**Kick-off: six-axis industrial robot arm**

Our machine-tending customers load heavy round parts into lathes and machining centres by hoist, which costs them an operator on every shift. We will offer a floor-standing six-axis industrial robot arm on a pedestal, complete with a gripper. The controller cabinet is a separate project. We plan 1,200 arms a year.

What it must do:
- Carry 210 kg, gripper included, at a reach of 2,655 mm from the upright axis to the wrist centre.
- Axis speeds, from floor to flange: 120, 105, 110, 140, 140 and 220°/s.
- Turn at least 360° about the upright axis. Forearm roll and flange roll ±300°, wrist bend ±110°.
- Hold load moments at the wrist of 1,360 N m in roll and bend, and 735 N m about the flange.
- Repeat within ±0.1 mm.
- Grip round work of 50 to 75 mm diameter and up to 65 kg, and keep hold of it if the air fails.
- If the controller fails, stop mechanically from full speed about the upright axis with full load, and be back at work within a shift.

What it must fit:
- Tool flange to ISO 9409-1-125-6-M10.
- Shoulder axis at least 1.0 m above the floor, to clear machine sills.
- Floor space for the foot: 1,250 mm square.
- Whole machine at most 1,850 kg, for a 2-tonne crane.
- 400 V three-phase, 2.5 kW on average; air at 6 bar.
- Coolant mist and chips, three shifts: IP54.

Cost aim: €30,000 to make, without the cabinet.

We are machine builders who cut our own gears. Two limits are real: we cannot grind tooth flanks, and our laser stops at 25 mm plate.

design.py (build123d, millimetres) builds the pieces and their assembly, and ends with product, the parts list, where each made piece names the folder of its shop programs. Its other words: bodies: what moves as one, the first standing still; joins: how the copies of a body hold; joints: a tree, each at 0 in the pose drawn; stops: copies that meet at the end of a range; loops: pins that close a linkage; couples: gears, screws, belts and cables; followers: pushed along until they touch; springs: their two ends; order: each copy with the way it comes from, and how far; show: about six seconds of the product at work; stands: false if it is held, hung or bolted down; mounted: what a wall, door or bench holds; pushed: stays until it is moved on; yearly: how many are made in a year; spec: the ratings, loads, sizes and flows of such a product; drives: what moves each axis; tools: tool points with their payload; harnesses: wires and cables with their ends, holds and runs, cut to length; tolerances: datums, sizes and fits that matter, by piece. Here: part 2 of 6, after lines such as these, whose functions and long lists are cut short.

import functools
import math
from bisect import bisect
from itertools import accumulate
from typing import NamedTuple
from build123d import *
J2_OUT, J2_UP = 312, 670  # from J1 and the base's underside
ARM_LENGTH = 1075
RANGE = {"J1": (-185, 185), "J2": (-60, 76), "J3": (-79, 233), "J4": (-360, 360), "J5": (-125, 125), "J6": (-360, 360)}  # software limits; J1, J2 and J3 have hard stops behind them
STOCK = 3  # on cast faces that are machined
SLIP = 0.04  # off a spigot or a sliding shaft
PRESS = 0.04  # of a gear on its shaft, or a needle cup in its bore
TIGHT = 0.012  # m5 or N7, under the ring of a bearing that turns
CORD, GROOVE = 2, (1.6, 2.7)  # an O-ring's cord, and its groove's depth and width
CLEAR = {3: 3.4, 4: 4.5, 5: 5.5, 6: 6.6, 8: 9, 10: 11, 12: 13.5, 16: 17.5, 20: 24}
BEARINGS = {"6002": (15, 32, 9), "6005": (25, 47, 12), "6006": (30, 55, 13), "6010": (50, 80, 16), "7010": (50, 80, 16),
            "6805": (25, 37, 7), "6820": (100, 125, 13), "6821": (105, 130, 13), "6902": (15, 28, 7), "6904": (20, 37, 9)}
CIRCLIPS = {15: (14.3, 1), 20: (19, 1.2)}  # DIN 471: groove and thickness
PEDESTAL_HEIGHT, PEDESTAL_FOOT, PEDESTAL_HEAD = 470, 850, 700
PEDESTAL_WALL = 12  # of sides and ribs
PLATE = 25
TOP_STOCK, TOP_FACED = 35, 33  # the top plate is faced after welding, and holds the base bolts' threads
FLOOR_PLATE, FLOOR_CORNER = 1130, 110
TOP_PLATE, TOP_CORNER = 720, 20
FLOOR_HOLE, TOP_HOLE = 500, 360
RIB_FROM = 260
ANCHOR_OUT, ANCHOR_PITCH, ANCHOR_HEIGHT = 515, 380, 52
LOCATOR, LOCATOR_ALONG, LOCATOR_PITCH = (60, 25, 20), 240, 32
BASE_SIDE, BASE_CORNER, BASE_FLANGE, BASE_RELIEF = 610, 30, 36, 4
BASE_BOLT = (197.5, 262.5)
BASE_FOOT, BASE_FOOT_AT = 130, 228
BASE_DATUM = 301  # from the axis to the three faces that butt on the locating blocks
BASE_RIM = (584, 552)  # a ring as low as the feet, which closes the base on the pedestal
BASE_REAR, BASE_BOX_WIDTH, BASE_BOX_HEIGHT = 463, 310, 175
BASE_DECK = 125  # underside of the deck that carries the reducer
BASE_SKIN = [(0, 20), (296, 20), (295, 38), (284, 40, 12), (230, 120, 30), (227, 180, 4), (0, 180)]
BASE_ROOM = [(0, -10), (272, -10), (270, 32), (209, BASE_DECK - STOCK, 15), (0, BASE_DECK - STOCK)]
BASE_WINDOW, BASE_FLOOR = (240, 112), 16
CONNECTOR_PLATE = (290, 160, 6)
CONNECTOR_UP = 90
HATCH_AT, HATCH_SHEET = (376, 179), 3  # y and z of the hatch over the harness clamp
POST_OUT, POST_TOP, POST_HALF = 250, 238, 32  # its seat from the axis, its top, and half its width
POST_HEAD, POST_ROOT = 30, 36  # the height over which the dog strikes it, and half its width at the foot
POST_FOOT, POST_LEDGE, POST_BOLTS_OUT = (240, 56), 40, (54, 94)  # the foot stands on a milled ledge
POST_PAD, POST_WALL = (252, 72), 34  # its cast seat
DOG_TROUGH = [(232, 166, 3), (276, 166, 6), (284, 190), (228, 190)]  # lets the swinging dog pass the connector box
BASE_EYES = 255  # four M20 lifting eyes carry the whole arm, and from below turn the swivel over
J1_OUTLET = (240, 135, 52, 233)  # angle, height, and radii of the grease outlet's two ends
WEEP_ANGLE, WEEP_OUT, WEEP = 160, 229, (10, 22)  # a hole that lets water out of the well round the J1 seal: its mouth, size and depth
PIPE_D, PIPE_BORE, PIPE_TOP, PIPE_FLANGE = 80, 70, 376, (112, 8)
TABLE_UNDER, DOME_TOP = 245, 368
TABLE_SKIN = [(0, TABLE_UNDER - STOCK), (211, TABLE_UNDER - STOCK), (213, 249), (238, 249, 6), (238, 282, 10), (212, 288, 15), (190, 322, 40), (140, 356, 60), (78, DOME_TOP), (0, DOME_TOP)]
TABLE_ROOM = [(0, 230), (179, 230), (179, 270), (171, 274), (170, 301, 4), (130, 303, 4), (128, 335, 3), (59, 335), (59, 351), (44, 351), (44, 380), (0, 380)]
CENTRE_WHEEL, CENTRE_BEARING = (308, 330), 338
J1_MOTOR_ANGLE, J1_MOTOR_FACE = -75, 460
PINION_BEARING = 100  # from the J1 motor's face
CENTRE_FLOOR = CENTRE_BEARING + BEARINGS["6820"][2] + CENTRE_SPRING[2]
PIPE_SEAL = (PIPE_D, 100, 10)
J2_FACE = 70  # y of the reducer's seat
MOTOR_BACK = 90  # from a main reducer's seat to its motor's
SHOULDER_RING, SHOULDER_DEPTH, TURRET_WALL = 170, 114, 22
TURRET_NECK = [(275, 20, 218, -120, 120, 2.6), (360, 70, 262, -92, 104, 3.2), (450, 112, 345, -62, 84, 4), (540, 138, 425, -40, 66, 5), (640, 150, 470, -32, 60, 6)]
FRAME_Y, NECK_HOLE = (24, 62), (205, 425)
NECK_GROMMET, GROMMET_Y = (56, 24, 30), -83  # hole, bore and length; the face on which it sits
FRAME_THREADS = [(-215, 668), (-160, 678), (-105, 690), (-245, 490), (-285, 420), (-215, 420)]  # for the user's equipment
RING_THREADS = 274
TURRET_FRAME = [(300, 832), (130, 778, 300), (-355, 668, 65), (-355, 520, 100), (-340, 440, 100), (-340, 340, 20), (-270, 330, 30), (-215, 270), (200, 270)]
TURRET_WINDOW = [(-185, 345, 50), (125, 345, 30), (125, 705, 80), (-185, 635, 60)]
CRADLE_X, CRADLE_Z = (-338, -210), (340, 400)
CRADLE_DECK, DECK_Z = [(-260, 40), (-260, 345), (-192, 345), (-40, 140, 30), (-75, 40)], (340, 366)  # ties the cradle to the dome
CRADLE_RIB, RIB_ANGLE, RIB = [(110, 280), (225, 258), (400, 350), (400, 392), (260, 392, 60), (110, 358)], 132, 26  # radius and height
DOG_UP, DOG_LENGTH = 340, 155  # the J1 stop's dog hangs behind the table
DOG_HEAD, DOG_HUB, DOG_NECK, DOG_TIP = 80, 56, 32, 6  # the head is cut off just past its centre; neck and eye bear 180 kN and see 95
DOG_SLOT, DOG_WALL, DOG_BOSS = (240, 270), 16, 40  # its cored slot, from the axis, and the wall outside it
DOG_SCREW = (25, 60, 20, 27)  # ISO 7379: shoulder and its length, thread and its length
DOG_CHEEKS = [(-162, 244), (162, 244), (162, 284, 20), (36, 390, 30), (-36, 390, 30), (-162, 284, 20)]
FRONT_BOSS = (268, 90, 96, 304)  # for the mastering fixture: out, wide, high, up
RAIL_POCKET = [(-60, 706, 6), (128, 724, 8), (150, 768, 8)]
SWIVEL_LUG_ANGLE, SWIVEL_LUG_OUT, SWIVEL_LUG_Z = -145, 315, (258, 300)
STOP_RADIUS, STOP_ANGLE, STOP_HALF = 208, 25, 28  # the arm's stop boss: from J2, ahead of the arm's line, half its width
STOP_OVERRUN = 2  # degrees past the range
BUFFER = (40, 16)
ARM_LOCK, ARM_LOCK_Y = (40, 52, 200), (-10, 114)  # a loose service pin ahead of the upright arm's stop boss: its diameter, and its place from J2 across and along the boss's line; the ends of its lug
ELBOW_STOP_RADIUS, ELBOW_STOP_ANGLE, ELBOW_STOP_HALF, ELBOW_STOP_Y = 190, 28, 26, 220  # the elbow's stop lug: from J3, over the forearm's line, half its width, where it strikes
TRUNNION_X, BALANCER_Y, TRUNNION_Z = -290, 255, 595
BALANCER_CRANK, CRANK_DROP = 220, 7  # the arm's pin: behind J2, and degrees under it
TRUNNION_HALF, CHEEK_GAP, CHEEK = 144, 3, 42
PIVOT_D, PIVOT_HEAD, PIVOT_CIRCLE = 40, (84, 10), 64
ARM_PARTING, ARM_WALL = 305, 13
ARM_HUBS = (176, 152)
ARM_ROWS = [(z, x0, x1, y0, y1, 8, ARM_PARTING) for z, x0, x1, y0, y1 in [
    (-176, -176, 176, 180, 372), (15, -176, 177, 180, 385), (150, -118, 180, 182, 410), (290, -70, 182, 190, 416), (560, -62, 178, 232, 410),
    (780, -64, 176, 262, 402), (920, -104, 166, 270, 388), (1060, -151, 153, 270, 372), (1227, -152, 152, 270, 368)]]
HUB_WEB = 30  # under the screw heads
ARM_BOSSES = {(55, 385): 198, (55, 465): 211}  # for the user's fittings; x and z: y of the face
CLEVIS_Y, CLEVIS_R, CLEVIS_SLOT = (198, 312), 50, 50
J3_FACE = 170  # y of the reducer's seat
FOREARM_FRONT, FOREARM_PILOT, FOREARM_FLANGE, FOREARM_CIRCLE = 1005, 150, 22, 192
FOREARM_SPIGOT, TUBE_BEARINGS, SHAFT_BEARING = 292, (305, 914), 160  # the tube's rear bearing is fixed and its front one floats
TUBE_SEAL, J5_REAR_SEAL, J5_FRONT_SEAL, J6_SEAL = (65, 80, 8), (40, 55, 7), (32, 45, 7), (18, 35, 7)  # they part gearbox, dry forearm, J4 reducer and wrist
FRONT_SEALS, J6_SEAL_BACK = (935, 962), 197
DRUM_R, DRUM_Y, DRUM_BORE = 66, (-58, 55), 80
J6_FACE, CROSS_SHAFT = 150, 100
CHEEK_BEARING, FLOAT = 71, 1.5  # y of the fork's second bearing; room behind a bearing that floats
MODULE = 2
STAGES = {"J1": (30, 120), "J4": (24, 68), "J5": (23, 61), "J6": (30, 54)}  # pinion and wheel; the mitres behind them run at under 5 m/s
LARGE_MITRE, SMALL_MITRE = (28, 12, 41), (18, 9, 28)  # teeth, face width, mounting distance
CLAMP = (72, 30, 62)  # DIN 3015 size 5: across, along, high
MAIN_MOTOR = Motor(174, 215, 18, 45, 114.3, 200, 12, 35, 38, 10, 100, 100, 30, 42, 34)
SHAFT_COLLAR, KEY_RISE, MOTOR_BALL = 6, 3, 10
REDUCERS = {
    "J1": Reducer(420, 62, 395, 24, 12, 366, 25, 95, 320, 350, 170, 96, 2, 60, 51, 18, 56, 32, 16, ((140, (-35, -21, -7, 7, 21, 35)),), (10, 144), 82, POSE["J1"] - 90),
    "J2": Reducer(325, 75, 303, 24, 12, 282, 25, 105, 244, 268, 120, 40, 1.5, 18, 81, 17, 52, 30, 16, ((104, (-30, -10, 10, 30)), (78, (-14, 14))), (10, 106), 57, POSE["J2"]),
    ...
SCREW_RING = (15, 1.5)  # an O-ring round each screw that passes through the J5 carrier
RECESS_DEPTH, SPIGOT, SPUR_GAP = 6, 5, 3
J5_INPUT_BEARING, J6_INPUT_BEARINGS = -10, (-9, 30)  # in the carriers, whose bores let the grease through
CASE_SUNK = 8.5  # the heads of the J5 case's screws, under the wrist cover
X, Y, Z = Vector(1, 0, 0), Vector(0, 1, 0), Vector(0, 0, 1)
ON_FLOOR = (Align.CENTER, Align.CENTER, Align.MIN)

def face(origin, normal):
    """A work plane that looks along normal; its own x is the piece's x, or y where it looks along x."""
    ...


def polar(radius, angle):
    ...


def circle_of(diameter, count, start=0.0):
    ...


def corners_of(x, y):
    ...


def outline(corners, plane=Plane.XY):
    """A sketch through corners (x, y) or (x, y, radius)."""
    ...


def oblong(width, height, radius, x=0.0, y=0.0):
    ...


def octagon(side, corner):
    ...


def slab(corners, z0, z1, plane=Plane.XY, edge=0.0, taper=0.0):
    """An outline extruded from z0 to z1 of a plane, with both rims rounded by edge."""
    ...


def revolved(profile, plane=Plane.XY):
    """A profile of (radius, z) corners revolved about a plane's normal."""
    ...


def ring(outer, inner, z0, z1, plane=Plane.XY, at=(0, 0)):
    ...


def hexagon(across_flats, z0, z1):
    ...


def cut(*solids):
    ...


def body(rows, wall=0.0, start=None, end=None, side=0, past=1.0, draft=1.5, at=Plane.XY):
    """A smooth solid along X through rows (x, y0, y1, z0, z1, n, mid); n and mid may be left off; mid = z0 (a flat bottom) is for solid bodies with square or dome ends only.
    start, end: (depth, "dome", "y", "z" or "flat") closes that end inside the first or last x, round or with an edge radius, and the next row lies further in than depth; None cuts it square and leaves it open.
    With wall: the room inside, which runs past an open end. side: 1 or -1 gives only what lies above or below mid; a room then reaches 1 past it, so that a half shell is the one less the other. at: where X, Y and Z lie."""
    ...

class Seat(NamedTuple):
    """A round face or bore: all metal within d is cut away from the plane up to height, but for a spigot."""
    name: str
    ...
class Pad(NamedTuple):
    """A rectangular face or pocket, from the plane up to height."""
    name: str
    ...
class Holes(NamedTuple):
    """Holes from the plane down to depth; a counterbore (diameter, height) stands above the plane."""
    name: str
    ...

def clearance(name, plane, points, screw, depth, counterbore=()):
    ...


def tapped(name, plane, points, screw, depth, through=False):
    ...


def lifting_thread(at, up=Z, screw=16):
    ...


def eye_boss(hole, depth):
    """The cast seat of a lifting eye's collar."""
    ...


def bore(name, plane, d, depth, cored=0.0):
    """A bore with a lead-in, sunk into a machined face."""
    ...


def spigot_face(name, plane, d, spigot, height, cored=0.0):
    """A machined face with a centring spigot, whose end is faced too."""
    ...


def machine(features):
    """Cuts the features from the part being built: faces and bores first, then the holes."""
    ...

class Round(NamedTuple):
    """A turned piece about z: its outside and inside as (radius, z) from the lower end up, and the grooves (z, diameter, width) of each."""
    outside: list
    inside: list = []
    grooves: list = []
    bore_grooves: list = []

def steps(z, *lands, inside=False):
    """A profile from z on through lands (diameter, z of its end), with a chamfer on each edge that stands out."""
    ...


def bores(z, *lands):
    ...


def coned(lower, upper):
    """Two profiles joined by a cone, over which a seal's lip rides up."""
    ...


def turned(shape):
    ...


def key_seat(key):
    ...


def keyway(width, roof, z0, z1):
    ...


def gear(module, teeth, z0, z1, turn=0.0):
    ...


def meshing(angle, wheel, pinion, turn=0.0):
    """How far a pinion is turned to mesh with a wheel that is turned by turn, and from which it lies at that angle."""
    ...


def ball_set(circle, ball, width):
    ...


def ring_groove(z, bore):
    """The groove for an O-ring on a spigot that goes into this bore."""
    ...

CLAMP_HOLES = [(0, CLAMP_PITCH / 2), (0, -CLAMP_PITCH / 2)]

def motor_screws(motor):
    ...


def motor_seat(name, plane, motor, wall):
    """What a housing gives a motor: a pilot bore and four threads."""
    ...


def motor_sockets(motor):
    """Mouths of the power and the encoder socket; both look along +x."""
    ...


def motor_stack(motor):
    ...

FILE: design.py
def make_motor_housing(motor):
    power = motor_sockets(motor)[0]
    with BuildPart() as housing:
        add(slab(octagon(motor.side, 0.07 * motor.side), -motor.flange, 0))
        add(slab(octagon(motor.side, 0.293 * motor.side), -motor.length, -motor.flange))
        for z in motor_stack(motor):  # seams between the end shields and the stator
            cut(ring(2 * motor.side, motor.side - 1, z - 0.5, z + 0.5))
        add(turned(Round(steps(0, (motor.pilot - SLIP, 5)), grooves=[(1, motor.pilot - 3.2, 2.7)])))
        add(ring(26, 0, -15, 0, face(power, X)))
        add(slab(oblong(34, 34, 4), -15, -10, face(power, X)))
        cut(ring(motor.side - 14, 0, 14 - motor.length, -motor.flange), ring(motor.shaft + 5.1, 0, -motor.length, 5))
        cut(*[ring(motor.shaft + 5 + 2 * MOTOR_BALL, 0, z, z + MOTOR_BALL + 1) for z in motor_bearings(motor)])
        machine([motor_screws(motor)])
    return housing.part


def motor_bearings(motor):
    return -motor.flange, 13 - MOTOR_BALL - motor.length


def make_motor_bearing(motor):
    return ball_set(motor.shaft + 5 + MOTOR_BALL, MOTOR_BALL - 0.06, MOTOR_BALL + 1)


def make_motor_stator(motor):
    z0, z1 = motor_stack(motor)
    gap, back = motor.rotor / 2 + 0.8, motor.side / 2 - 7
    with BuildPart() as stator:  # the stack and its end windings
        add(revolved([(gap, z0), (gap + 3, z0), (gap + 3, z0 - 17, 6), (back - 5, z0 - 17, 6), (back - 5, z0), (back, z0),
                      (back, z1), (back - 5, z1), (back - 5, z1 + 17, 6), (gap + 3, z1 + 17, 6), (gap + 3, z1), (gap, z1)]))
    return stator.part


def make_motor_rotor(motor):
    z0, z1 = motor_stack(motor)
    journal, back = motor.shaft + 5, -motor.length
    with BuildPart() as rotor:
        add(turned(Round(steps(back - 16, (10, back + 1), (journal, back + 30), (0.6 * motor.side, back + 34), (journal, z0), (motor.rotor, z1), (journal, SHAFT_COLLAR), (motor.shaft, motor.shaft_length)))))
        add(keyway(motor.key, motor.shaft / 2 + KEY_RISE, SHAFT_COLLAR + 3, motor.shaft_length - 3))
        cut(ring(8, 0, motor.shaft_length - 22, motor.shaft_length))
    return rotor.part


def make_motor_brake(motor):
    back = -motor.length
    with BuildPart() as brake:  # magnet, armature and end plate round the rotor's friction disc
        add(ring(0.78 * motor.side, motor.shaft + 9, back + 14, back + 48))
        cut(ring(0.6 * motor.side + 2, 0, back + 29.8, back + 34.2))
    return brake.part


def make_motor_encoder(motor):
    with BuildPart() as encoder:
        add(ring(0.42 * motor.side, 0, -motor.length - 26, -motor.length))
        cut(ring(10.2, 0, -motor.length - 17, -motor.length), ring(18, 0, -motor.length - 10, -motor.length - 5))
    return encoder.part


def make_encoder_bearing():
    return ball_set(14, 3.94, 5)


def make_motor_cap(motor):
    back, side = -motor.length, motor.side
    with BuildPart() as cap:
        add(slab(octagon(side - 2, 0.293 * side), back, back - 14, taper=8))
        add(slab(octagon(0.64 * side, 0.18 * side), back - 14, back - motor.cap, taper=8))
        fillet(cap.edges().group_by(Axis.Z)[0], 4)
        add(ring(16, 0, -18, 0, face(motor_sockets(motor)[1], X)))
        cut(ring(0.52 * side, 0, back - motor.cap + 3, back), ring(0.84 * side, 0, back - 11, back))
        for point in circle_of(0.94 * side, 4, 22.5) + circle_of(0.74 * side, 4, 45):  # heads of its screws and the encoder's
            add(ring(8, 0, back - 17, back - 13, at=point))
    return cap.part


# ================================================================ cycloidal reducers
J1, J2, J3, J4, J5, J6 = REDUCERS.values()


def case_holes(rv):
    return circle_of(rv.circle, rv.screws, 180 / rv.screws)


def carrier_holes(rv):
    return [polar(radius, group + angle) for group in (60, 180, 300) for radius, angles in rv.out_rows for angle in angles]


def crank_points(rv):
    return circle_of(rv.module * (rv.input_teeth + rv.spur_teeth), 3)


def disc_room(rv):
    """From the hold flange to the output flange."""
    whole = rv.length + rv.pilot_length
    return round(0.26 * whole) - rv.pilot_length, rv.length - round(0.4 * whole)


def disc_layers(rv):
    """For each disc: the way its eccentric points, and its two faces."""
    low, high = disc_room(rv)
    return (1, low + 1, (low + high) / 2 - 0.25), (-1, (low + high) / 2 + 0.25, high - 1)


def pin_ring(rv):
    """Radius of the ring of pins, radius of a pin, and the eccentricity."""
    radius = rv.race / 2 - 3
    return radius, round(1.4 * radius / rv.pins, 1), round(0.65 * radius / rv.pins, 1)


def spur_faces(rv):
    return -rv.pilot_length - SPUR_GAP - rv.spur_width, -rv.pilot_length - SPUR_GAP


def roller_width(rv):
    return round(0.16 * (rv.length + rv.pilot_length))


def spur_ratio(rv):
    """Turns of the input gear against the carrier for one turn of the joint."""
    return rv.pins * rv.spur_teeth / rv.input_teeth


def case_seat(name, plane, rv, cored):
    """What a housing gives a reducer's case: a face, a pilot bore and a ring of threads. At J2 and J3 the bore goes on past the spur gears, 4 mm clear of their tips."""
    depth = STOCK - spur_faces(rv)[0] if rv in (J2, J3) else rv.pilot_length + 1
    return [Seat(f"{name} face", plane, rv.outer + 6, cored=cored), bore(f"{name} pilot", plane, rv.pilot, depth, cored),
            tapped(f"{name} screws", plane, case_holes(rv), rv.screw, 2 * rv.screw + 1)]


def carrier_dowel(name, plane, rv):
    return Holes(f"{name} dowel", plane, [(rv.dowel[1], 0)], rv.dowel[0], rv.dowel[0] + 3, "ream")


J5_CASE_SCREWS = clearance("screws", face((0, 0, CASE_SUNK), -Z), case_holes(J5), J5.screw, J5.flange - CASE_SUNK, (13.5, CASE_SUNK))
J5_COVER_THREADS = tapped("cover screws", face((0, 0, 0), -Z), circle_of(J5.circle, J5.screws), 5, 12)


def make_reducer_case(rv):
    low, high = disc_room(rv)
    radius, pin, _ = pin_ring(rv)
    with BuildPart() as case:
        add(turned(Round(steps(-rv.pilot_length, (rv.pilot - SLIP, 0), (rv.outer, rv.flange), (rv.pilot - SLIP, rv.length - 5)),
                         bores(-rv.pilot_length, (rv.race, low), (2 * radius, high), (rv.race, rv.length - 5)), [(-7, rv.pilot - 3.2, 2.7)])))
        with Locations((0, 0, low + 1)), PolarLocations(radius, rv.pins, rv.turn):
            Cylinder(pin, high - low - 2, align=ON_FLOOR)
        machine([J5_CASE_SCREWS, J5_COVER_THREADS] if rv is J5 else [clearance("screws", Plane.XY.offset(rv.flange), case_holes(rv), rv.screw, rv.flange)])
    return case.part


def face_ring(rv):
    """The bore of the O-ring round the recess of the output face."""
    return rv.recess + 4


def make_reducer_carrier(rv):
    low, high = disc_room(rv)
    back = face((0, 0, -rv.pilot_length), -Z)
    with BuildPart() as carrier:
        add([turned(Round(steps(z0, (rv.carrier, z1)), bores(z0, (rv.bore, z1)))) for z0, z1 in ((-rv.pilot_length, low), (high, rv.length))])
        add(carrier_posts(rv, 0, low, high))
        machine([bore("recess", Plane.XY.offset(rv.length), rv.recess, RECESS_DEPTH)])
        cut(*[ring(rv.journal + 0.1, 0, -rv.pilot_length, rv.length - 4, at=point) for point in crank_points(rv)])
        cut(ring(face_ring(rv) + CORD + GROOVE[1], face_ring(rv) + CORD - GROOVE[1], rv.length - GROOVE[0], rv.length))
        cut(ring(rv.dowel[0], 0, rv.length - rv.dowel[0], rv.length, at=(rv.dowel[1], 0)))
        if rv is J5:  # bolted through from the gear side
            machine([clearance("screws", back.offset(-12), carrier_holes(rv), rv.out_screw, rv.length + rv.pilot_length - 12, (19, 12))])
            cut(*[ring(SCREW_RING[0] + 2 * SCREW_RING[1], 0, rv.length - 0.8 * SCREW_RING[1], rv.length, at=point) for point in carrier_holes(rv)])
        else:
            cut(*[ring(rv.out_screw, 0, rv.length - 2.2 * rv.out_screw, rv.length, at=point) for point in carrier_holes(rv)])
            heads = [polar(0.39 * rv.carrier, group + side) for group in (60, 180, 300) for side in (-10, 10)]  # the screws that join its halves
            cut(*[ring(0.1 * rv.carrier, 0.09 * rv.carrier, -6, 0, back, point) for point in heads])
            cut(*[back.location * Pos(*point) * hexagon(0.05 * rv.carrier, -5, 0) for point in heads])
        if rv is J1:
            cut(ring(BEARINGS["6820"][1], 0, -BEARINGS["6820"][2], 0, back), ring(116, 0, -BEARINGS["6820"][2] - 2, 0, back))
        if rv is J4:
            cut(ring(J5_FRONT_SEAL[1], 0, rv.length - RECESS_DEPTH - J5_FRONT_SEAL[2], rv.length))
        if rv is J5:
            cut(ring(BEARINGS["6805"][1], 0, -rv.pilot_length, J5_INPUT_BEARING + BEARINGS["6805"][2] + FLOAT))
        if rv is J6:
            _, outside, width = BEARINGS["6904"]
            cut(ring(outside, 0, -rv.pilot_length, J6_INPUT_BEARINGS[0] + width), ring(outside, 0, J6_INPUT_BEARINGS[1], rv.length))
    return carrier.part


def carrier_posts(rv, play, z0, z1):
    """The three posts that pass through the discs, or with play their windows."""
    radius, half = (rv.out_rows[0][0], rv.out_rows[0][1][-1]) if rv is J5 else (0.38 * rv.carrier, 11)
    arcs = [Edge.make_circle(radius, start_angle=group - half, end_angle=group + half) for group in (60, 180, 300)]
    with BuildPart() as posts:
        with BuildSketch(Plane.XY.offset(z0)):
            for arc in arcs:
                SlotArc(arc, 0.13 * rv.carrier + 2 * play)
        extrude(amount=z1 - z0)
    return posts.part


def make_reducer_disc(rv, layer):
    """A disc with one lobe fewer than there are pins, drawn about its own middle."""
    way, z0, z1 = disc_layers(rv)[layer]
    radius, pin, throw = pin_ring(rv)

    def rim(quarter):
        t = quarter * math.pi / 2 / (rv.pins - 1)
        slow, fast = Vector(math.cos(t), math.sin(t)), Vector(math.cos(rv.pins * t), math.sin(rv.pins * t)) * way
        return slow * radius - fast * throw - (slow * radius - fast * throw * rv.pins).normalized() * (pin + 0.25)

    with BuildPart() as disc:
        with BuildSketch(Plane.XY.offset(z0)):
            hollows = range(1 - way, 4 * (rv.pins - 1), 4)
            add(Face(Wire([Edge.make_three_point_arc(*[rim(k + step) for step in arc]) for k in hollows for arc in ((-0.5, 0, 0.5), (0.5, 2, 3.5))])))
            Circle(rv.bore / 2 + throw + 1, mode=Mode.SUBTRACT)
            with Locations(*crank_points(rv)):
                Circle(0.7 * rv.journal + 0.05, mode=Mode.SUBTRACT)
        extrude(amount=z1 - z0)
        cut(carrier_posts(rv, throw + 0.5, z0, z1))
    return disc.part


def make_reducer_crankshaft(rv):
    """A crankshaft with two eccentrics, and its spur gear on a spline under a circlip."""
    z0, z1 = spur_faces(rv)
    with BuildPart() as crank:
        add(gear(rv.module, rv.spur_teeth, z0, z1, meshing(0, rv.input_teeth, rv.spur_teeth)))
        cut(ring(0.55 * rv.module * rv.spur_teeth, 1.35 * rv.journal, z0, z0 + 2))
        add(ring(rv.journal, 0, z1, rv.length - RECESS_DEPTH - 4))
        add([ring(1.4 * rv.journal, 0, low, high, at=(way * pin_ring(rv)[2], 0)) for way, low, high in disc_layers(rv)])
        add(ring(1.2 * rv.journal, 0, z0 - 1.2, z0))
        add(slab([polar(rv.journal * (0.44, 0.5)[k % 2], 10 * k) for k in range(36)], z0 - 3, z0 - 1.2))
        cut(revolved([(0, z0 - 3), (0.15 * rv.journal, z0 - 3), (0, z0 - 3 + 0.26 * rv.journal)]))  # centre hole
    return crank.part


def make_reducer_main_bearing(rv):
    """Rollers in their cage; the races are ground into case and carrier."""
    middle, roller, width = (rv.race + rv.carrier) / 2, (rv.race - rv.carrier) / 2, roller_width(rv)
    with BuildPart() as bearing:
        add(ring(middle + 0.4 * roller, middle - 0.4 * roller, 1, width - 1))
        with PolarLocations(middle / 2, 30):
            Cylinder(roller / 2 - 0.03, width, align=ON_FLOOR)
    return bearing.part


def make_main_input_gear(rv):
    z0, z1 = spur_faces(rv)
    foot, tip = SHAFT_COLLAR - MOTOR_BACK, MAIN_MOTOR.shaft_length - MOTOR_BACK
    with BuildPart() as pinion:
        add(turned(Round(steps(foot, (50, tip + 5), (rv.module * (rv.input_teeth - 3), z0)))))
        add(gear(rv.module, rv.input_teeth, z0 - 1, z1))
        cut(ring(MAIN_MOTOR.shaft, 0, foot, tip + 1), ring(CLEAR[8], 0, foot, z1))
        cut(keyway(MAIN_MOTOR.key, MAIN_MOTOR.shaft / 2 + KEY_RISE + 0.3, foot, tip))
    return pinion.part


def make_j1_reducer_input_gear():
    rv, (seat, _, width) = REDUCERS["J1"], BEARINGS["6820"]
    top, wheel = TABLE_UNDER - CENTRE_BEARING - width, [TABLE_UNDER - z for z in CENTRE_WHEEL[::-1]]
    with BuildPart() as centre:
        add(turned(Round(steps(top, (seat, top + width), (seat + 6, -rv.pilot_length), (seat, width - rv.pilot_length)))))
        add([gear(rv.module, rv.input_teeth, *spur_faces(rv)), gear(MODULE, STAGES["J1"][1], *wheel)])
        cut(ring(PIPE_D + 4, 0, top, 0))
    return centre.part


def make_j4_reducer_input_gear():
    key, (z0, z1), foot = J4_TUBE_KEYS[1], spur_faces(J4), TUBE_BEARINGS[1] + BEARINGS["6010"][2] - FOREARM_FRONT
    with BuildPart() as sun:
        add(turned(Round(coned(steps(foot, (58, foot + 2)), steps(foot + 8, (TUBE_SEAL[0], z0 - 6), (40, z0))))))
        add(gear(J4.module, J4.input_teeth, z0 - 1, z1))
        cut(ring(35, 0, foot, z1), ring(key.shaft - PRESS, 0, foot, foot + 30), keyway(key.width, key.roof, foot, foot + 30))
        cut(ring(J5_FRONT_SEAL[1], 0, foot, FRONT_SEALS[1] + J5_FRONT_SEAL[2] - FOREARM_FRONT))
    return sun.part


def make_wrist_input_gear(rv, shank, apex, mitre, key_turn):
    """An input gear whose shank runs in ball bearings, with a keyed seat for a mitre gear whose apex lies at that z."""
    z0, z1 = spur_faces(rv)
    toward = face((0, 0, apex), Z * math.copysign(1, apex))
    with BuildPart() as shaft:
        add(gear(rv.module, rv.input_teeth, z0, z1))
        add([ring(18, 0, z0 - 1, z1 + 4), turned(shank)])
        add(toward.location * turned(mitre_stub(mitre)))
        cut(Rot(0, 0, key_turn) * toward.location * key_seat(mitre_key(mitre)))
    return shaft.part


def make_j5_reducer_input_gear():
    apex = J5.length - DRUM_Y[0]
    return make_wrist_input_gear(J5, Round(steps(J5_INPUT_BEARING - 1, (25 + TIGHT, apex - LARGE_MITRE[2]))), apex, LARGE_MITRE, 0)


def make_j6_reducer_input_gear():
    first, end, (groove, thickness) = J6_INPUT_BEARINGS[0], J6_INPUT_BEARINGS[1] + BEARINGS["6904"][2], CIRCLIPS[20]
    shank = Round(steps(first - 3, (24, first), (20 + TIGHT, end + 3.5)), grooves=[(end, groove, thickness + 0.1)])
    return make_wrist_input_gear(J6, shank, CROSS_SHAFT - J6_FACE, SMALL_MITRE, -J6.turn)


# ================================================================ pedestal
ANCHORS = [point for along in (-ANCHOR_PITCH, 0, ANCHOR_PITCH) for out in (-ANCHOR_OUT, ANCHOR_OUT) for point in ((along, out), (out, along))]
BASE_BOLTS = corners_of(*BASE_BOLT) + corners_of(*BASE_BOLT[::-1])
LOCATORS = [Rot(0, 0, turn) * Pos(along, -BASE_DATUM - LOCATOR[1] / 2) for turn, along in ((0, -LOCATOR_ALONG), (0, LOCATOR_ALONG), (90, -LOCATOR_ALONG))]
LOCATOR_HOLES = clearance("screws", Plane.XY.offset(LOCATOR[2]), circle_of(LOCATOR_PITCH, 2), 10, LOCATOR[2])
TOP_PLATE_THREADS = [tapped("base bolts", Plane.XY.offset(TOP_FACED), BASE_BOLTS, 20, TOP_FACED, through=True),  # they also take the pedestal's lifting eyes
                     tapped("block screws", Plane.XY.offset(TOP_FACED), [tuple((block * Pos(*at)).position)[:2] for block in LOCATORS for at in LOCATOR_HOLES.points], 10, TOP_FACED, through=True)]
PEDESTAL_INSIDE = PEDESTAL_HEIGHT - PLATE - TOP_FACED
PEDESTAL_LEAN = math.atan((PEDESTAL_FOOT - PEDESTAL_HEAD) / 2 / PEDESTAL_INSIDE)
SIDE_SLANT = (PEDESTAL_INSIDE - PEDESTAL_WALL * math.sin(PEDESTAL_LEAN)) / math.cos(PEDESTAL_LEAN)
SIDE_LAP = PEDESTAL_WALL / math.cos(PEDESTAL_LEAN)  # each side butts on the next
SIDE_FOOT, SIDE_HEAD = PEDESTAL_FOOT / 2, PEDESTAL_FOOT / 2 - SIDE_SLANT * math.sin(PEDESTAL_LEAN)
SIDE_OUTLINE = [(-SIDE_FOOT, 0), (SIDE_FOOT - SIDE_LAP, 0), (SIDE_HEAD - SIDE_LAP, SIDE_SLANT), (-SIDE_HEAD, SIDE_SLANT)]


def make_floor_plate():
    with BuildPart() as plate:
        with BuildSketch():
            add(outline(octagon(FLOOR_PLATE, FLOOR_CORNER)))
            Circle(FLOOR_HOLE / 2, mode=Mode.SUBTRACT)
            with Locations(*ANCHORS):
                Circle(CLEAR[20] / 2, mode=Mode.SUBTRACT)
        extrude(amount=PLATE)
    return plate.part


def top_plate_blank(thickness):
    with BuildPart() as plate:
        with BuildSketch():
            add(outline(octagon(TOP_PLATE, TOP_CORNER)))
            Circle(TOP_HOLE / 2, mode=Mode.SUBTRACT)
        extrude(amount=thickness)
    return plate.part


def make_top_plate():
    with BuildPart() as plate:
        add(top_plate_blank(TOP_FACED))
        machine(TOP_PLATE_THREADS)
    return plate.part


def make_pedestal_side():
    with BuildPart() as side:
        extrude(outline(SIDE_OUTLINE), PEDESTAL_WALL)
    return side.part


def make_pedestal_rib():
    with BuildPart() as rib:
        extrude(outline([(RIB_FROM, 0), (PEDESTAL_FOOT / 2 - SIDE_LAP, 0), (PEDESTAL_HEAD / 2 - SIDE_LAP, PEDESTAL_INSIDE), (RIB_FROM - 60, PEDESTAL_INSIDE)]), PEDESTAL_WALL)
    return rib.part


def make_locating_block():
    with BuildPart() as block:
        Box(*LOCATOR, align=ON_FLOOR)
        machine([LOCATOR_HOLES])
    return block.part


# ================================================================ base
DECK_TOP, DECK_UNDER = Plane.XY.offset(TABLE_UNDER - J1.length), face((0, 0, BASE_DECK), -Z)
BASE_BOX_SECTION = [(-BASE_BOX_WIDTH / 2, BASE_RELIEF), (BASE_BOX_WIDTH / 2, BASE_RELIEF), (BASE_BOX_WIDTH / 2 - 5, BASE_BOX_HEIGHT, 14), (5 - BASE_BOX_WIDTH / 2, BASE_BOX_HEIGHT, 14)]
BASE_BACK = face((0, BASE_REAR, CONNECTOR_UP), Y)
BASE_HATCH = face((0, *HATCH_AT), Z)
POST_SEAT = face((0, -POST_OUT, POST_LEDGE), -Y)
POST_BOLTS = [(side * x, POST_FOOT[1] / 2) for side in (-1, 1) for x in POST_BOLTS_OUT]
BASE_CLAMP, BASE_EARTH = Plane((-50, 338, 34), x_dir=-Y, z_dir=Z), face((-104, 345, 146), Z)
PLATE_SCREWS = [(x * (CONNECTOR_PLATE[0] / 2 - 11), y * (CONNECTOR_PLATE[1] / 2 - 11)) for x in (-1, 0, 1) for y in (-1, 0, 1) if x or y]
PIPE_SCREWS = circle_of((PIPE_D + PIPE_FLANGE[0]) / 2 + 1, 4, 45 - J1_OUTLET[0])
BASE_EYE_THREADS = tapped("lifting eyes", Plane.XY.offset(BASE_FLANGE), corners_of(BASE_EYES, BASE_EYES), 20, BASE_FLANGE, through=True)
BASE_BOLT_HOLES = clearance("base bolts", Plane.XY.offset(BASE_FLANGE - 2), BASE_BOLTS, 20, BASE_FLANGE - 2, (42, 3))
J1_CARRIER_SCREWS = clearance("J1 carrier screws", DECK_UNDER, carrier_holes(J1), J1.out_screw, DECK_TOP.origin.Z - BASE_DECK, (28, STOCK + 1))
OUTLET_FACE = Plane((*polar(J1_OUTLET[3], J1_OUTLET[0]), J1_OUTLET[1]), x_dir=Z, z_dir=polar(1, J1_OUTLET[0]))
J1_DRAIN = tapped("grease outlet", OUTLET_FACE, [(0, 0)], 16, 16)
BASE_CUTS = [
    *[Pad("foot", face((x, y, 0), -Z), (BASE_FOOT + 8, BASE_FOOT + 8)) for x, y in corners_of(BASE_FOOT_AT, BASE_FOOT_AT)],
    Seat("rim", face((0, 0, 0), -Z), BASE_RIM[0] + 8, cored=BASE_RIM[1] - 8),
    *[Pad("datum face", Plane(block * Pos(0, -4, LOCATOR[2] + 3) * Rot(180, 0, 0)), (LOCATOR[0] + 26, LOCATOR[1] + 8), LOCATOR[2] + 1) for block in LOCATORS],
    Seat("pipe flange face", DECK_UNDER, PIPE_FLANGE[0] + 6, cored=PIPE_D - 2 * STOCK),
    J1_CARRIER_SCREWS,
    *spigot_face("J1 carrier face", DECK_TOP, J1.carrier + 14, J1.recess, SPIGOT, PIPE_D - 2 * STOCK),
    bore("pipe bore", DECK_TOP.offset(SPIGOT), PIPE_D, 32, PIPE_D - 2 * STOCK),
    carrier_dowel("J1", DECK_TOP, J1),
    BASE_BOLT_HOLES,
    BASE_EYE_THREADS,
    Holes("grease way", DECK_TOP.offset(SPIGOT), [polar(J1_OUTLET[2], J1_OUTLET[0])], 12, DECK_TOP.origin.Z + SPIGOT - J1_OUTLET[1] - 2),
    J1_DRAIN,
    Holes("grease way", OUTLET_FACE, [(0, 0)], 14, J1_OUTLET[3] - J1_OUTLET[2] + 3),
    Holes("weep hole", Plane((*polar(WEEP_OUT, WEEP_ANGLE), DECK_TOP.origin.Z), x_dir=Z, z_dir=polar(1, WEEP_ANGLE)), [(0, 0)], *WEEP),
    tapped("pipe screws", DECK_UNDER, PIPE_SCREWS, 6, 14),
    *[feature for plane in (BASE_BACK, BASE_HATCH) for feature in (Pad("gasket face", plane, (CONNECTOR_PLATE[0] + 10, CONNECTOR_PLATE[1] + 10)), tapped("cover screws", plane, PLATE_SCREWS, 6, 13))],
    Pad("post ledge", POST_SEAT.shift_origin(POST_SEAT.origin + Z * 12), (POST_FOOT[0] + 40, 24), PLATE + 15),
    Pad("post seat", POST_SEAT.shift_origin(POST_SEAT.origin + Z * 40), (POST_FOOT[0] + 40, 80)),
    tapped("post bolts", POST_SEAT, POST_BOLTS, 20, POST_WALL, through=True),
    Seat("earth face", BASE_EARTH, 26),
    tapped("earth screw", BASE_EARTH, [(0, 0)], 6, 12),
    tapped("clamp screws", BASE_CLAMP, CLAMP_HOLES, 6, 12),
]


def clamp_pad(plane, depth):
    """A cast pad under a harness clamp."""
    return slab(oblong(CLAMP[1] + 4, CLAMP[0] + 4, 10), 0, -depth, plane, taper=-4)


@functools.cache
def base_skin():
    with BuildPart() as base:
        add(slab([(*corner, 12) for corner in octagon(BASE_SIDE, BASE_CORNER)], BASE_RELIEF, BASE_FLANGE, taper=2))
        fillet(base.edges().group_by(Axis.Z)[-1], 5)
        add(revolved(BASE_SKIN))
        add(slab(BASE_BOX_SECTION, -BASE_REAR, -120, Plane.XZ) - revolved(DOG_TROUGH))
        add([slab(oblong(*CONNECTOR_PLATE[:2], 8), -depth, STOCK, plane) for plane, depth in ((BASE_BACK, 2), (BASE_HATCH, 24))])
        pad, ledge, top = -POST_OUT - STOCK, POST_LEDGE + STOCK, POST_LEDGE + POST_PAD[1]
        cut(slab([(pad, ledge), (pad, top), (-BASE_SIDE / 2, top), (-BASE_SIDE / 2, ledge)], -POST_FOOT[0], POST_FOOT[0], Plane.YZ))
        add(slab([(-180, BASE_FLANGE - 6), (pad - 45, BASE_FLANGE - 6), (-POST_OUT - PLATE, ledge), (pad, ledge), (pad, top, 4), (-180, top)], -POST_PAD[0] / 2, POST_PAD[0] / 2, Plane.YZ))
        add([revolved([(0, 0), (15, 0), (19, -16), (0, -16)], OUTLET_FACE), ring(*BASE_RIM, -STOCK, BASE_RELIEF)])
        add([slab(oblong(BASE_FOOT, BASE_FOOT, 30, x, y), BASE_RELIEF, -STOCK, taper=5) for x, y in corners_of(BASE_FOOT_AT, BASE_FOOT_AT)])
        top = DECK_TOP.origin.Z
        cut(revolved([(0, top + SPIGOT + STOCK), (J1.recess / 2 + STOCK, top + SPIGOT + STOCK), (J1.recess / 2 + 4, top + STOCK), (J1.carrier / 2 + 2, top + STOCK),
                      (J1.carrier / 2 + 8, top - 3), (213, top - 3, 4), (215, 190), (0, 190)]))
    return base.part


@functools.cache
def base_casting():
    with BuildPart() as base:
        add(base_skin())
        back, under = POST_WALL - POST_OUT, POST_LEDGE - 22
        wall = slab([(back, BASE_DECK), (back, POST_LEDGE + 10, 10), (-POST_OUT, under, 10), (-BASE_SIDE / 2, under), (-BASE_SIDE / 2, BASE_DECK)], -POST_FOOT[0], POST_FOOT[0], Plane.YZ)
        cut(revolved(BASE_ROOM) - wall, ring(PIPE_D - 2 * STOCK, 0, 100, 170))
        roof = HATCH_AT[1] - 24
        cut(slab([(BASE_FLOOR, 150), (BASE_DECK - 6, 150), (BASE_DECK - 6, 235, 20), (roof, 262, 20), (roof, BASE_REAR - 20, 8), (BASE_FLOOR, BASE_REAR - 20, 8)],
                 -134, 134, Plane(Vector(), x_dir=Z, z_dir=-X)))
        cut(*[slab(oblong(*BASE_WINDOW, 12), -30, 5, plane) for plane in (BASE_BACK, BASE_HATCH)])
        add([clamp_pad(BASE_CLAMP, 20), slab([(-36, -14), (12, -12, 11), (12, 12, 11), (-36, 14)], -22, STOCK, BASE_EARTH)])
    return base.part


def make_base():
    with BuildPart() as base:
        add(base_casting())
        machine(BASE_CUTS)
    return base.part


POST_BOLT_HOLES = clearance("post bolts", Plane.XY.offset(PLATE), POST_BOLTS, 20, PLATE)


def make_stop_post():
    (wide, foot), high = POST_FOOT, POST_TOP - POST_LEDGE
    side = [(wide / 2, 0, 3), (wide / 2, foot, 12), (POST_ROOT, foot, 16), (POST_HALF, high - POST_HEAD), (POST_HALF, high, 6)]
    with BuildPart() as post:
        extrude(outline([*side, *[(-x, *rest) for x, *rest in side[::-1]]]), PLATE)
        machine([POST_BOLT_HOLES])
    return post.part


PIPE_LENGTH = PIPE_TOP - BASE_DECK
CABLE_PIPE = Round(coned(steps(-PIPE_FLANGE[1], (PIPE_FLANGE[0], 0), (PIPE_D - SLIP, PIPE_LENGTH - 7)), steps(PIPE_LENGTH - 2, (PIPE_D - 4, PIPE_LENGTH))),
                   bores(-PIPE_FLANGE[1], (PIPE_BORE, PIPE_LENGTH)), [ring_groove(10, PIPE_D)])
PIPE_HOLES = clearance("flange screws", face((0, 0, -PIPE_FLANGE[1]), -Z), PIPE_SCREWS, 6, PIPE_FLANGE[1])


def make_cable_pipe():
    with BuildPart() as pipe:
        add(turned(CABLE_PIPE))
        machine([PIPE_HOLES])
    return pipe.part


# ================================================================ turret
J1_SEAT = face((0, 0, TABLE_UNDER), -Z)
J1_MOTOR_SEAT = face((*polar(MODULE * sum(STAGES["J1"]) / 2, J1_MOTOR_ANGLE), J1_MOTOR_FACE), Z)
J1_MOTOR_PAD = oblong(MAIN_MOTOR.side + 10, MAIN_MOTOR.side + 10, 22)
J2_SEAT = face((J2_OUT, J2_FACE, J2_UP), Y)
J2_MOTOR_SEAT = face((J2_OUT, J2_FACE - MOTOR_BACK, J2_UP), -Y)
CHEEK_OUT = TRUNNION_HALF + CHEEK_GAP + CHEEK
TRUNNION_SEATS = [face((TRUNNION_X, BALANCER_Y + side * CHEEK_OUT, TRUNNION_Z), Y * side) for side in (-1, 1)]
PIVOT_SCREWS = circle_of(PIVOT_CIRCLE, 4, 45)
TURRET_CLAMP, RAIL_CLAMP = Plane((35, 185, 412), x_dir=Y, z_dir=Z), Plane((5, FRAME_Y[1] + 3, 702), x_dir=Z, z_dir=Y)
GROMMET_SEAT = face((NECK_HOLE[0], GROMMET_Y, NECK_HOLE[1]), -Y)

TURRET_EYES = [lifting_thread((J2_OUT, 0, J2_UP + SHOULDER_RING + 2)), lifting_thread((TRUNNION_X - 5, BALANCER_Y + CHEEK_OUT - 22, TRUNNION_Z + 65))]  # with a third in the lug
J1_GREASE = tapped("grease inlet", Plane.XY.offset(372), [polar(110, -160)], 6, 38, through=True)
J1_VENT = tapped("grease outlet", face(J1_MOTOR_SEAT.origin + (0, -82, -54), -Y), [(0, 0)], 10, 32, through=True)
J2_GREASE = tapped("grease inlet", J2_MOTOR_SEAT, [(0, 108)], 6, 34, through=True)
DOG_SEAT = face((-DOG_SLOT[1] - DOG_WALL, 0, DOG_UP), -X)  # the screw's shoulder stands in both walls of the slot
DOG_PAST = math.radians(RANGE["J1"][1] + STOP_OVERRUN - 180)  # the post pushes the dog aside, against a cheek, so that J1 turns more than once round
DOG_SWING = math.degrees(math.asin(((POST_HALF + (sum(DOG_SLOT) + PLATE) / 2 * math.sin(DOG_PAST)) / math.cos(DOG_PAST) + DOG_HEAD / 2) / DOG_LENGTH))
MASTERING_THREADS = tapped("mastering fixture", face((FRONT_BOSS[0], 0, FRONT_BOSS[3]), X), [(0, -22), (0, 22)], 10, 18)


def buffer_seat(end):
    """The face of the lug that the arm's stop boss meets just past the lower (0) or upper (1) end of J2."""
    way = 1 if end else -1
    boss = Pos(J2_OUT, 0, J2_UP) * Rot(0, RANGE["J2"][end] + STOP_ANGLE + way * STOP_OVERRUN, 0)
    return Plane(boss * Plane((way * (STOP_HALF + BUFFER[1]), 145, STOP_RADIUS), x_dir=Z, z_dir=X * -way).location)


TURRET_CUTS = [
    *case_seat("J1 reducer", J1_SEAT, J1, 340),
    bore("centre gear bearing", face((0, 0, CENTRE_BEARING - STOCK), -Z), BEARINGS["6820"][1], CENTRE_FLOOR - CENTRE_BEARING + STOCK, 88),
    bore("pipe seal", face((0, 0, CENTRE_FLOOR), -Z), *PIPE_SEAL[1:], 88),
    Pad("J1 motor face", J1_MOTOR_SEAT, (187, 187), corner=24),
    *motor_seat("J1 motor", J1_MOTOR_SEAT, MAIN_MOTOR, 8),
    bore("pinion bearing", J1_MOTOR_SEAT.offset(8 - PINION_BEARING), BEARINGS["6010"][1], BEARINGS["6010"][2] + 10, BEARINGS["6010"][1] - 2 * STOCK),
    *case_seat("J2 reducer", J2_SEAT, J2, J2.pilot - 2 * STOCK),
    Seat("J2 motor face", J2_MOTOR_SEAT, 244, cored=MAIN_MOTOR.pilot - 2 * STOCK),
    *motor_seat("J2 motor", J2_MOTOR_SEAT, MAIN_MOTOR, 8),
    *[feature for seat in TRUNNION_SEATS for feature in (
        Seat("trunnion face", seat, 104, cored=PIVOT_D - 2 * STOCK), bore("trunnion bore", seat, PIVOT_D, CHEEK + 1, PIVOT_D - 2 * STOCK), tapped("trunnion screws", seat, PIVOT_SCREWS, 8, 17))],
    *[tapped("stop buffer", buffer_seat(end), [(0, 0)], 8, 16) for end in (0, 1)],
    *[tapped("clamp screws", plane, CLAMP_HOLES, 6, 12) for plane in (TURRET_CLAMP, RAIL_CLAMP)],
    *TURRET_EYES,
    lifting_thread((*polar(SWIVEL_LUG_OUT - 28, SWIVEL_LUG_ANGLE), SWIVEL_LUG_Z[1])),
    tapped("equipment", face((0, FRAME_Y[0], 0), -Y), FRAME_THREADS, 10, 16),
    tapped("motor guard", face((J2_OUT, J2_FACE - SHOULDER_DEPTH, J2_UP), -Y), circle_of(RING_THREADS, 8, 22.5), 8, 12),
    Seat("dog face", DOG_SEAT, DOG_BOSS + 2),
    bore("dog pivot", DOG_SEAT, DOG_SCREW[0] + SLIP, DOG_SCREW[1]),
    tapped("dog screw", DOG_SEAT.offset(-DOG_SCREW[1]), [(0, 0)], DOG_SCREW[2], DOG_SCREW[3] + 2),
    Holes("arm lock", face((Pos(J2_OUT, 0, J2_UP) * Rot(0, STOP_ANGLE, 0) * Pos(ARM_LOCK[1], ARM_LOCK_Y[0], ARM_LOCK[2])).position, -Y), [(0, 0)], ARM_LOCK[0] + 0.5, ARM_LOCK_Y[1] - ARM_LOCK_Y[0], through=True),
    MASTERING_THREADS,
    J1_GREASE,
    J1_VENT,
    J2_GREASE,
]


def gear_room(rv, seat):
    """The cored room between a main reducer and its motor."""
    wide, pilot = rv.pilot / 2 - STOCK, MAIN_MOTOR.pilot / 2 - STOCK
    return revolved([(0, 10), (wide, 10), (wide, -56, 6), (pilot + 14, -60, 10), (pilot, -72), (pilot, -100), (0, -100)], seat)


@functools.cache
def turret_casting():
    side = Plane.XZ  # looks along -y
    with BuildPart() as turret:
        extrude(outline(TURRET_FRAME, side.offset(-FRAME_Y[1])) - outline(TURRET_WINDOW, side.offset(-FRAME_Y[1])), FRAME_Y[1] - FRAME_Y[0], dir=-Y)
        rims = turret.edges().group_by(Axis.Y)
        fillet(rims[0] + rims[-1], 12)
        add(revolved(TABLE_SKIN))
        add(body(TURRET_NECK, draft=0, at=Plane.ZX))
        add(revolved([(0, STOCK), (J2.outer / 2 + 1, STOCK), (SHOULDER_RING, -6, 6), (SHOULDER_RING, -62, 40), (SHOULDER_RING - 12, -SHOULDER_DEPTH, 14), (0, -SHOULDER_DEPTH)], J2_SEAT))
        cut(revolved([(0, STOCK), (124, STOCK, 4), (134, 60), (0, 60)], J2_MOTOR_SEAT), ring(J2.outer + 8, 0, STOCK, 60, J2_SEAT))
        # the swivel motor's column
        add(revolved([(0, -180), (86, -180), (76, -140, 40), (72, -62, 30), (90, -28), (0, -28)], J1_MOTOR_SEAT))
        add(slab(J1_MOTOR_PAD, -32, STOCK, J1_MOTOR_SEAT, edge=2))
        # the balancer's cradle
        outer = BALANCER_Y + CHEEK_OUT - 4
        add(slab([(CRADLE_Z[0], FRAME_Y[0] + 14), (CRADLE_Z[0], outer, 70), (480, outer), (480, outer - 36), (CRADLE_Z[1], outer - 36, 50), (CRADLE_Z[1], FRAME_Y[1] + 16, 24),
                  (TRUNNION_Z + 62, FRAME_Y[1] + 16), (TRUNNION_Z + 62, FRAME_Y[0] + 14)], -CRADLE_X[1] - 20, -CRADLE_X[0] - 4, Plane(Vector(), x_dir=Z, z_dir=-X), edge=10))
        add(slab([(CRADLE_X[0] - 4, 420), (CRADLE_X[1] + 26, 420), (TRUNNION_X + 48, TRUNNION_Z + 58, 52), (TRUNNION_X - 60, TRUNNION_Z + 58, 52)], -outer - 2, 38 - outer, side, edge=10))
        add([revolved([(0, -CHEEK), (50, -CHEEK), (54, -20), (48, STOCK), (0, STOCK)], seat) for seat in TRUNNION_SEATS])
        cut(revolved([(0, STOCK), (53, STOCK), (56, 70), (0, 70)], TRUNNION_SEATS[0]))
        add([slab(CRADLE_DECK, *DECK_Z, edge=8), Rot(0, 0, RIB_ANGLE) * slab(CRADLE_RIB, -RIB / 2, RIB / 2, side, edge=8)])
        # the cheeks between which the dog swings
        add(slab(DOG_CHEEKS, DOG_SEAT.origin.X + 1, -178, Plane.YZ, edge=6))
        add(Rot(0, 0, SWIVEL_LUG_ANGLE) * slab([(170, -75), (SWIVEL_LUG_OUT, -24, 14), (SWIVEL_LUG_OUT, 24, 14), (170, 75)], *SWIVEL_LUG_Z, edge=7))
        crown = DOG_HUB / 2 + STOCK
        flank = math.radians(DOG_SWING) + math.asin((DOG_HEAD / 2 - crown) / DOG_LENGTH)  # tangent to the head
        apex = DOG_UP + crown / math.sin(flank)
        cut(slab([(0, apex, crown), *[(way * (apex - POST_TOP) * math.tan(flank), POST_TOP) for way in (-1, 1)]], -DOG_SLOT[1], -DOG_SLOT[0], Plane.YZ))
        add(ring(DOG_BOSS, 0, -4, STOCK, DOG_SEAT))
        # stop lugs and bosses
        for end in (0, 1):
            seat = buffer_seat(end)
            lug = Plane((seat.origin.X, 0, seat.origin.Z), x_dir=seat.x_dir, z_dir=Y)
            way = -lug.y_dir.dot(seat.z_dir)
            add(slab([(-60, 0), (28, 0, 8), (26, 26 * way, 12), (-85, 100 * way)], 22, 168, lug, edge=5) - ring(J2.outer + 8, 0, STOCK, 120, J2_SEAT))
        # the lug for the arm's lock pin, which the stop boss passes
        add(Pos(J2_OUT, 0, J2_UP) * Rot(0, STOP_ANGLE, 0) * slab([(10, 150), (95, 125), (100, 235, 30), (20, 240, 30)], -ARM_LOCK_Y[1], -ARM_LOCK_Y[0], side, edge=5) - ring(J2.outer + 8, 0, STOCK, 120, J2_SEAT))
        add([clamp_pad(TURRET_CLAMP, 140), clamp_pad(RAIL_CLAMP, 16), ring(26, 0, -30, 0, J1_GREASE.plane, J1_GREASE.points[0]), ring(26, 0, -20, 0, J1_VENT.plane)])
        add([*[eye_boss(hole, 22) for hole in TURRET_EYES], revolved([(0, 0), (38, 0, 3), (44, -36), (0, -36)], GROMMET_SEAT)])
        add(slab(oblong(*FRONT_BOSS[1:3], 14), 0, -75, MASTERING_THREADS.plane, taper=-3))
        add(Rot(0, 0, -48) * slab([(150, 270), (234, 270), (234, 300, 10), (150, 362)], -14, 14, side, edge=8))  # ridge from the neck to the rim
        cut(slab(RAIL_POCKET, -FRAME_Y[0] - 7, 0, side, edge=4))
        # cored rooms
        cut(revolved(TABLE_ROOM), gear_room(J2, J2_SEAT))
        cut(revolved([(0, 10), (MAIN_MOTOR.pilot / 2 - STOCK, 10), (MAIN_MOTOR.pilot / 2 - STOCK, 8 - PINION_BEARING, 8), (37, 8 - PINION_BEARING), (36, -170), (0, -170)], J1_MOTOR_SEAT))
        cut(body(TURRET_NECK, TURRET_WALL, draft=0, at=Plane.ZX) - [revolved(TABLE_SKIN), ring(2 * SHOULDER_RING - 14, 0, -200, 100, J2_SEAT), slab(oblong(1000, 400, 1), 570, 700)])
        cut(slab(oblong(78, 34, 14, sum(CRADLE_X) / 2 + 12, sum(CRADLE_Z) / 2), -460, -FRAME_Y[0] - 16, side, edge=8))
        cut(ring(NECK_GROMMET[0], 0, -130, 130, side, NECK_HOLE), ring(NECK_GROMMET[0] + 10, 0, -60, 8 - NECK_GROMMET[2], GROMMET_SEAT))
        cut(*[ring(PIVOT_D - 2 * STOCK, 0, -CHEEK - 1, 10, seat) for seat in TRUNNION_SEATS])
    return turret.part


def make_turret():
    with BuildPart() as turret:
        add(turret_casting())
        machine(TURRET_CUTS)
    return turret.part


DOG_PIVOT = Holes("pivot", Plane.XY.offset(PLATE), [(0, 0)], DOG_SCREW[0] + 0.2, PLATE, through=True)


def make_stop_dog():
    with BuildPart() as dog:
        with BuildSketch() as sketch:
            Circle(DOG_HUB / 2)
            with Locations((0, DOG_LENGTH)):
                Circle(DOG_HEAD / 2)
            Rectangle(DOG_NECK, DOG_LENGTH, align=(Align.CENTER, Align.MIN))
            with Locations((0, DOG_LENGTH + DOG_TIP)):
                Rectangle(2 * DOG_HEAD, DOG_HEAD, align=(Align.CENTER, Align.MIN), mode=Mode.SUBTRACT)
            fillet([corner for corner in sketch.vertices() if abs(abs(corner.X) - DOG_NECK / 2) < 0.01], 8)
        extrude(amount=PLATE)
        machine([DOG_PIVOT])
    return dog.part


# ================================================================ lower arm
ARM_FACES = [face((0, J2_FACE + J2.length, 0), -Y), face((0, J3_FACE + J3.length, ARM_LENGTH), -Y)]
ARM_DISHES = [face(plane.origin + Y * HUB_WEB, Y) for plane in ARM_FACES]
ARM_SCREWS = [clearance("carrier screws", dish, carrier_holes(rv), rv.out_screw, HUB_WEB) for dish, rv in zip(ARM_DISHES, (J2, J3))]
ARM_DRAINS = [tapped("grease outlet", dish, [(0, 0)], 10, HUB_WEB, through=True) for dish in ARM_DISHES]
CRANK = Rot(0, -CRANK_DROP, 0)
CLEVIS_SEAT = face((CRANK * Pos(-BALANCER_CRANK, CLEVIS_Y[1], 0)).position, Y)
ARM_CLAMPS = [Plane((10, 420, 290), x_dir=Z, z_dir=Y), Plane((-68, 335, 650), x_dir=Z, z_dir=-X)]
ARM_BOSS_FACES = [face((x, y, z), -Y) for (x, z), y in ARM_BOSSES.items()]
ARM_EYE = lifting_thread((0, ARM_PARTING - 5, ARM_LENGTH + ARM_HUBS[1] + 12))


def elbow_buffer_seat(end):
    """The face of the boss that the elbow's lug meets just past the lower (0) or upper (1) end of J3."""
    way = 1 if end else -1
    lug = Pos(0, 0, ARM_LENGTH) * Rot(0, -RANGE["J3"][end] - ELBOW_STOP_ANGLE - way * STOP_OVERRUN, 0)
    return Plane(lug * Plane((ELBOW_STOP_RADIUS, ELBOW_STOP_Y, way * (ELBOW_STOP_HALF + BUFFER[1])), x_dir=X, z_dir=Z * -way).location)


ARM_CUTS = [
    *[feature for plane, rv in zip(ARM_FACES, (J2, J3)) for feature in (*spigot_face("carrier face", plane, rv.carrier + 24, rv.recess, SPIGOT, 84), carrier_dowel("carrier", plane, rv))],
    *[Seat("screw face", dish, rv.carrier) for dish, rv in zip(ARM_DISHES, (J2, J3))],
    *ARM_SCREWS,
    *ARM_DRAINS,
    ARM_EYE,
    Seat("pin face", CLEVIS_SEAT, PIVOT_HEAD[0] + 2, cored=PIVOT_D - 2 * STOCK),
    bore("pin bore", CLEVIS_SEAT, PIVOT_D, CLEVIS_Y[1] - CLEVIS_Y[0] + 1, PIVOT_D - 2 * STOCK),
    tapped("pin screws", CLEVIS_SEAT, PIVOT_SCREWS, 8, 17),
    Pad("clamp pad", ARM_CLAMPS[0], (CLAMP[1] + 14, CLAMP[0] + 14)),
    *[tapped("clamp screws", plane, CLAMP_HOLES, 6, 12) for plane in ARM_CLAMPS],
    *[tapped("stop buffer", elbow_buffer_seat(end), [(0, 0)], 8, 16) for end in (0, 1)],
    *[tapped("fittings", plane, [(0, 0)], 8, 10) for plane in ARM_BOSS_FACES],
]


@functools.cache
def lower_arm_skin():
    with BuildPart() as arm:
        add(body(ARM_ROWS, start=(ARM_HUBS[0], "z"), end=(ARM_HUBS[1], "z"), at=Plane.ZX))
        for plane, dish, rv, hub in zip(ARM_FACES, ARM_DISHES, (J2, J3), ARM_HUBS):
            rim, spigot = rv.carrier / 2 + 6, rv.recess / 2 + STOCK
            add(revolved([(0, -40), (rim + 14, -40), (rim + 6, -4), (rim, STOCK), (spigot + 1, STOCK), (spigot, SPIGOT + STOCK), (45, SPIGOT + STOCK), (42, 0), (0, 0)], plane))
            cut(revolved([(0, STOCK), (hub - 32, STOCK, 8), (hub - 20, 230), (0, 230)], dish))
        ears = [(-140, -105), (-140, 105), (-BALANCER_CRANK - CLEVIS_R, 36, 46), (-BALANCER_CRANK - CLEVIS_R, -36, 46)]
        add([CRANK * slab(ears, -ARM_PARTING, -y, Plane.XZ, taper=2) for y in (CLEVIS_Y[0], CLEVIS_Y[1] + STOCK)])
        add(Rot(0, STOP_ANGLE, 0) * slab(oblong(2 * STOP_HALF, 60, 10, y=STOP_RADIUS), -122, -215, Plane.XZ, taper=-1.5))
        add(Rot(0, STOP_ANGLE, 0) * slab(oblong(2 * STOP_HALF, 60, 10, y=STOP_RADIUS), -172, -196, Plane.XZ, taper=-40))  # its blend
        boss = [elbow_buffer_seat(end).from_local_coords((along, 0)) for end, along in ((0, -28), (0, 28), (1, 28), (1, -28))]
        add([slab([(corner.X, corner.Z, 6) for corner in boss], -y, -280, Plane.XZ, taper=flare) for y, flare in ((ELBOW_STOP_Y - 24, 0), (ELBOW_STOP_Y + 30, -40))])
        add([clamp_pad(ARM_CLAMPS[0].offset(STOCK), 16), clamp_pad(ARM_CLAMPS[1], 16), eye_boss(ARM_EYE, 24)])
        add([revolved([(0, 0), (12, 0, 2), (12, -12), (0, -12)], plane) for plane in ARM_BOSS_FACES])
    return arm.part
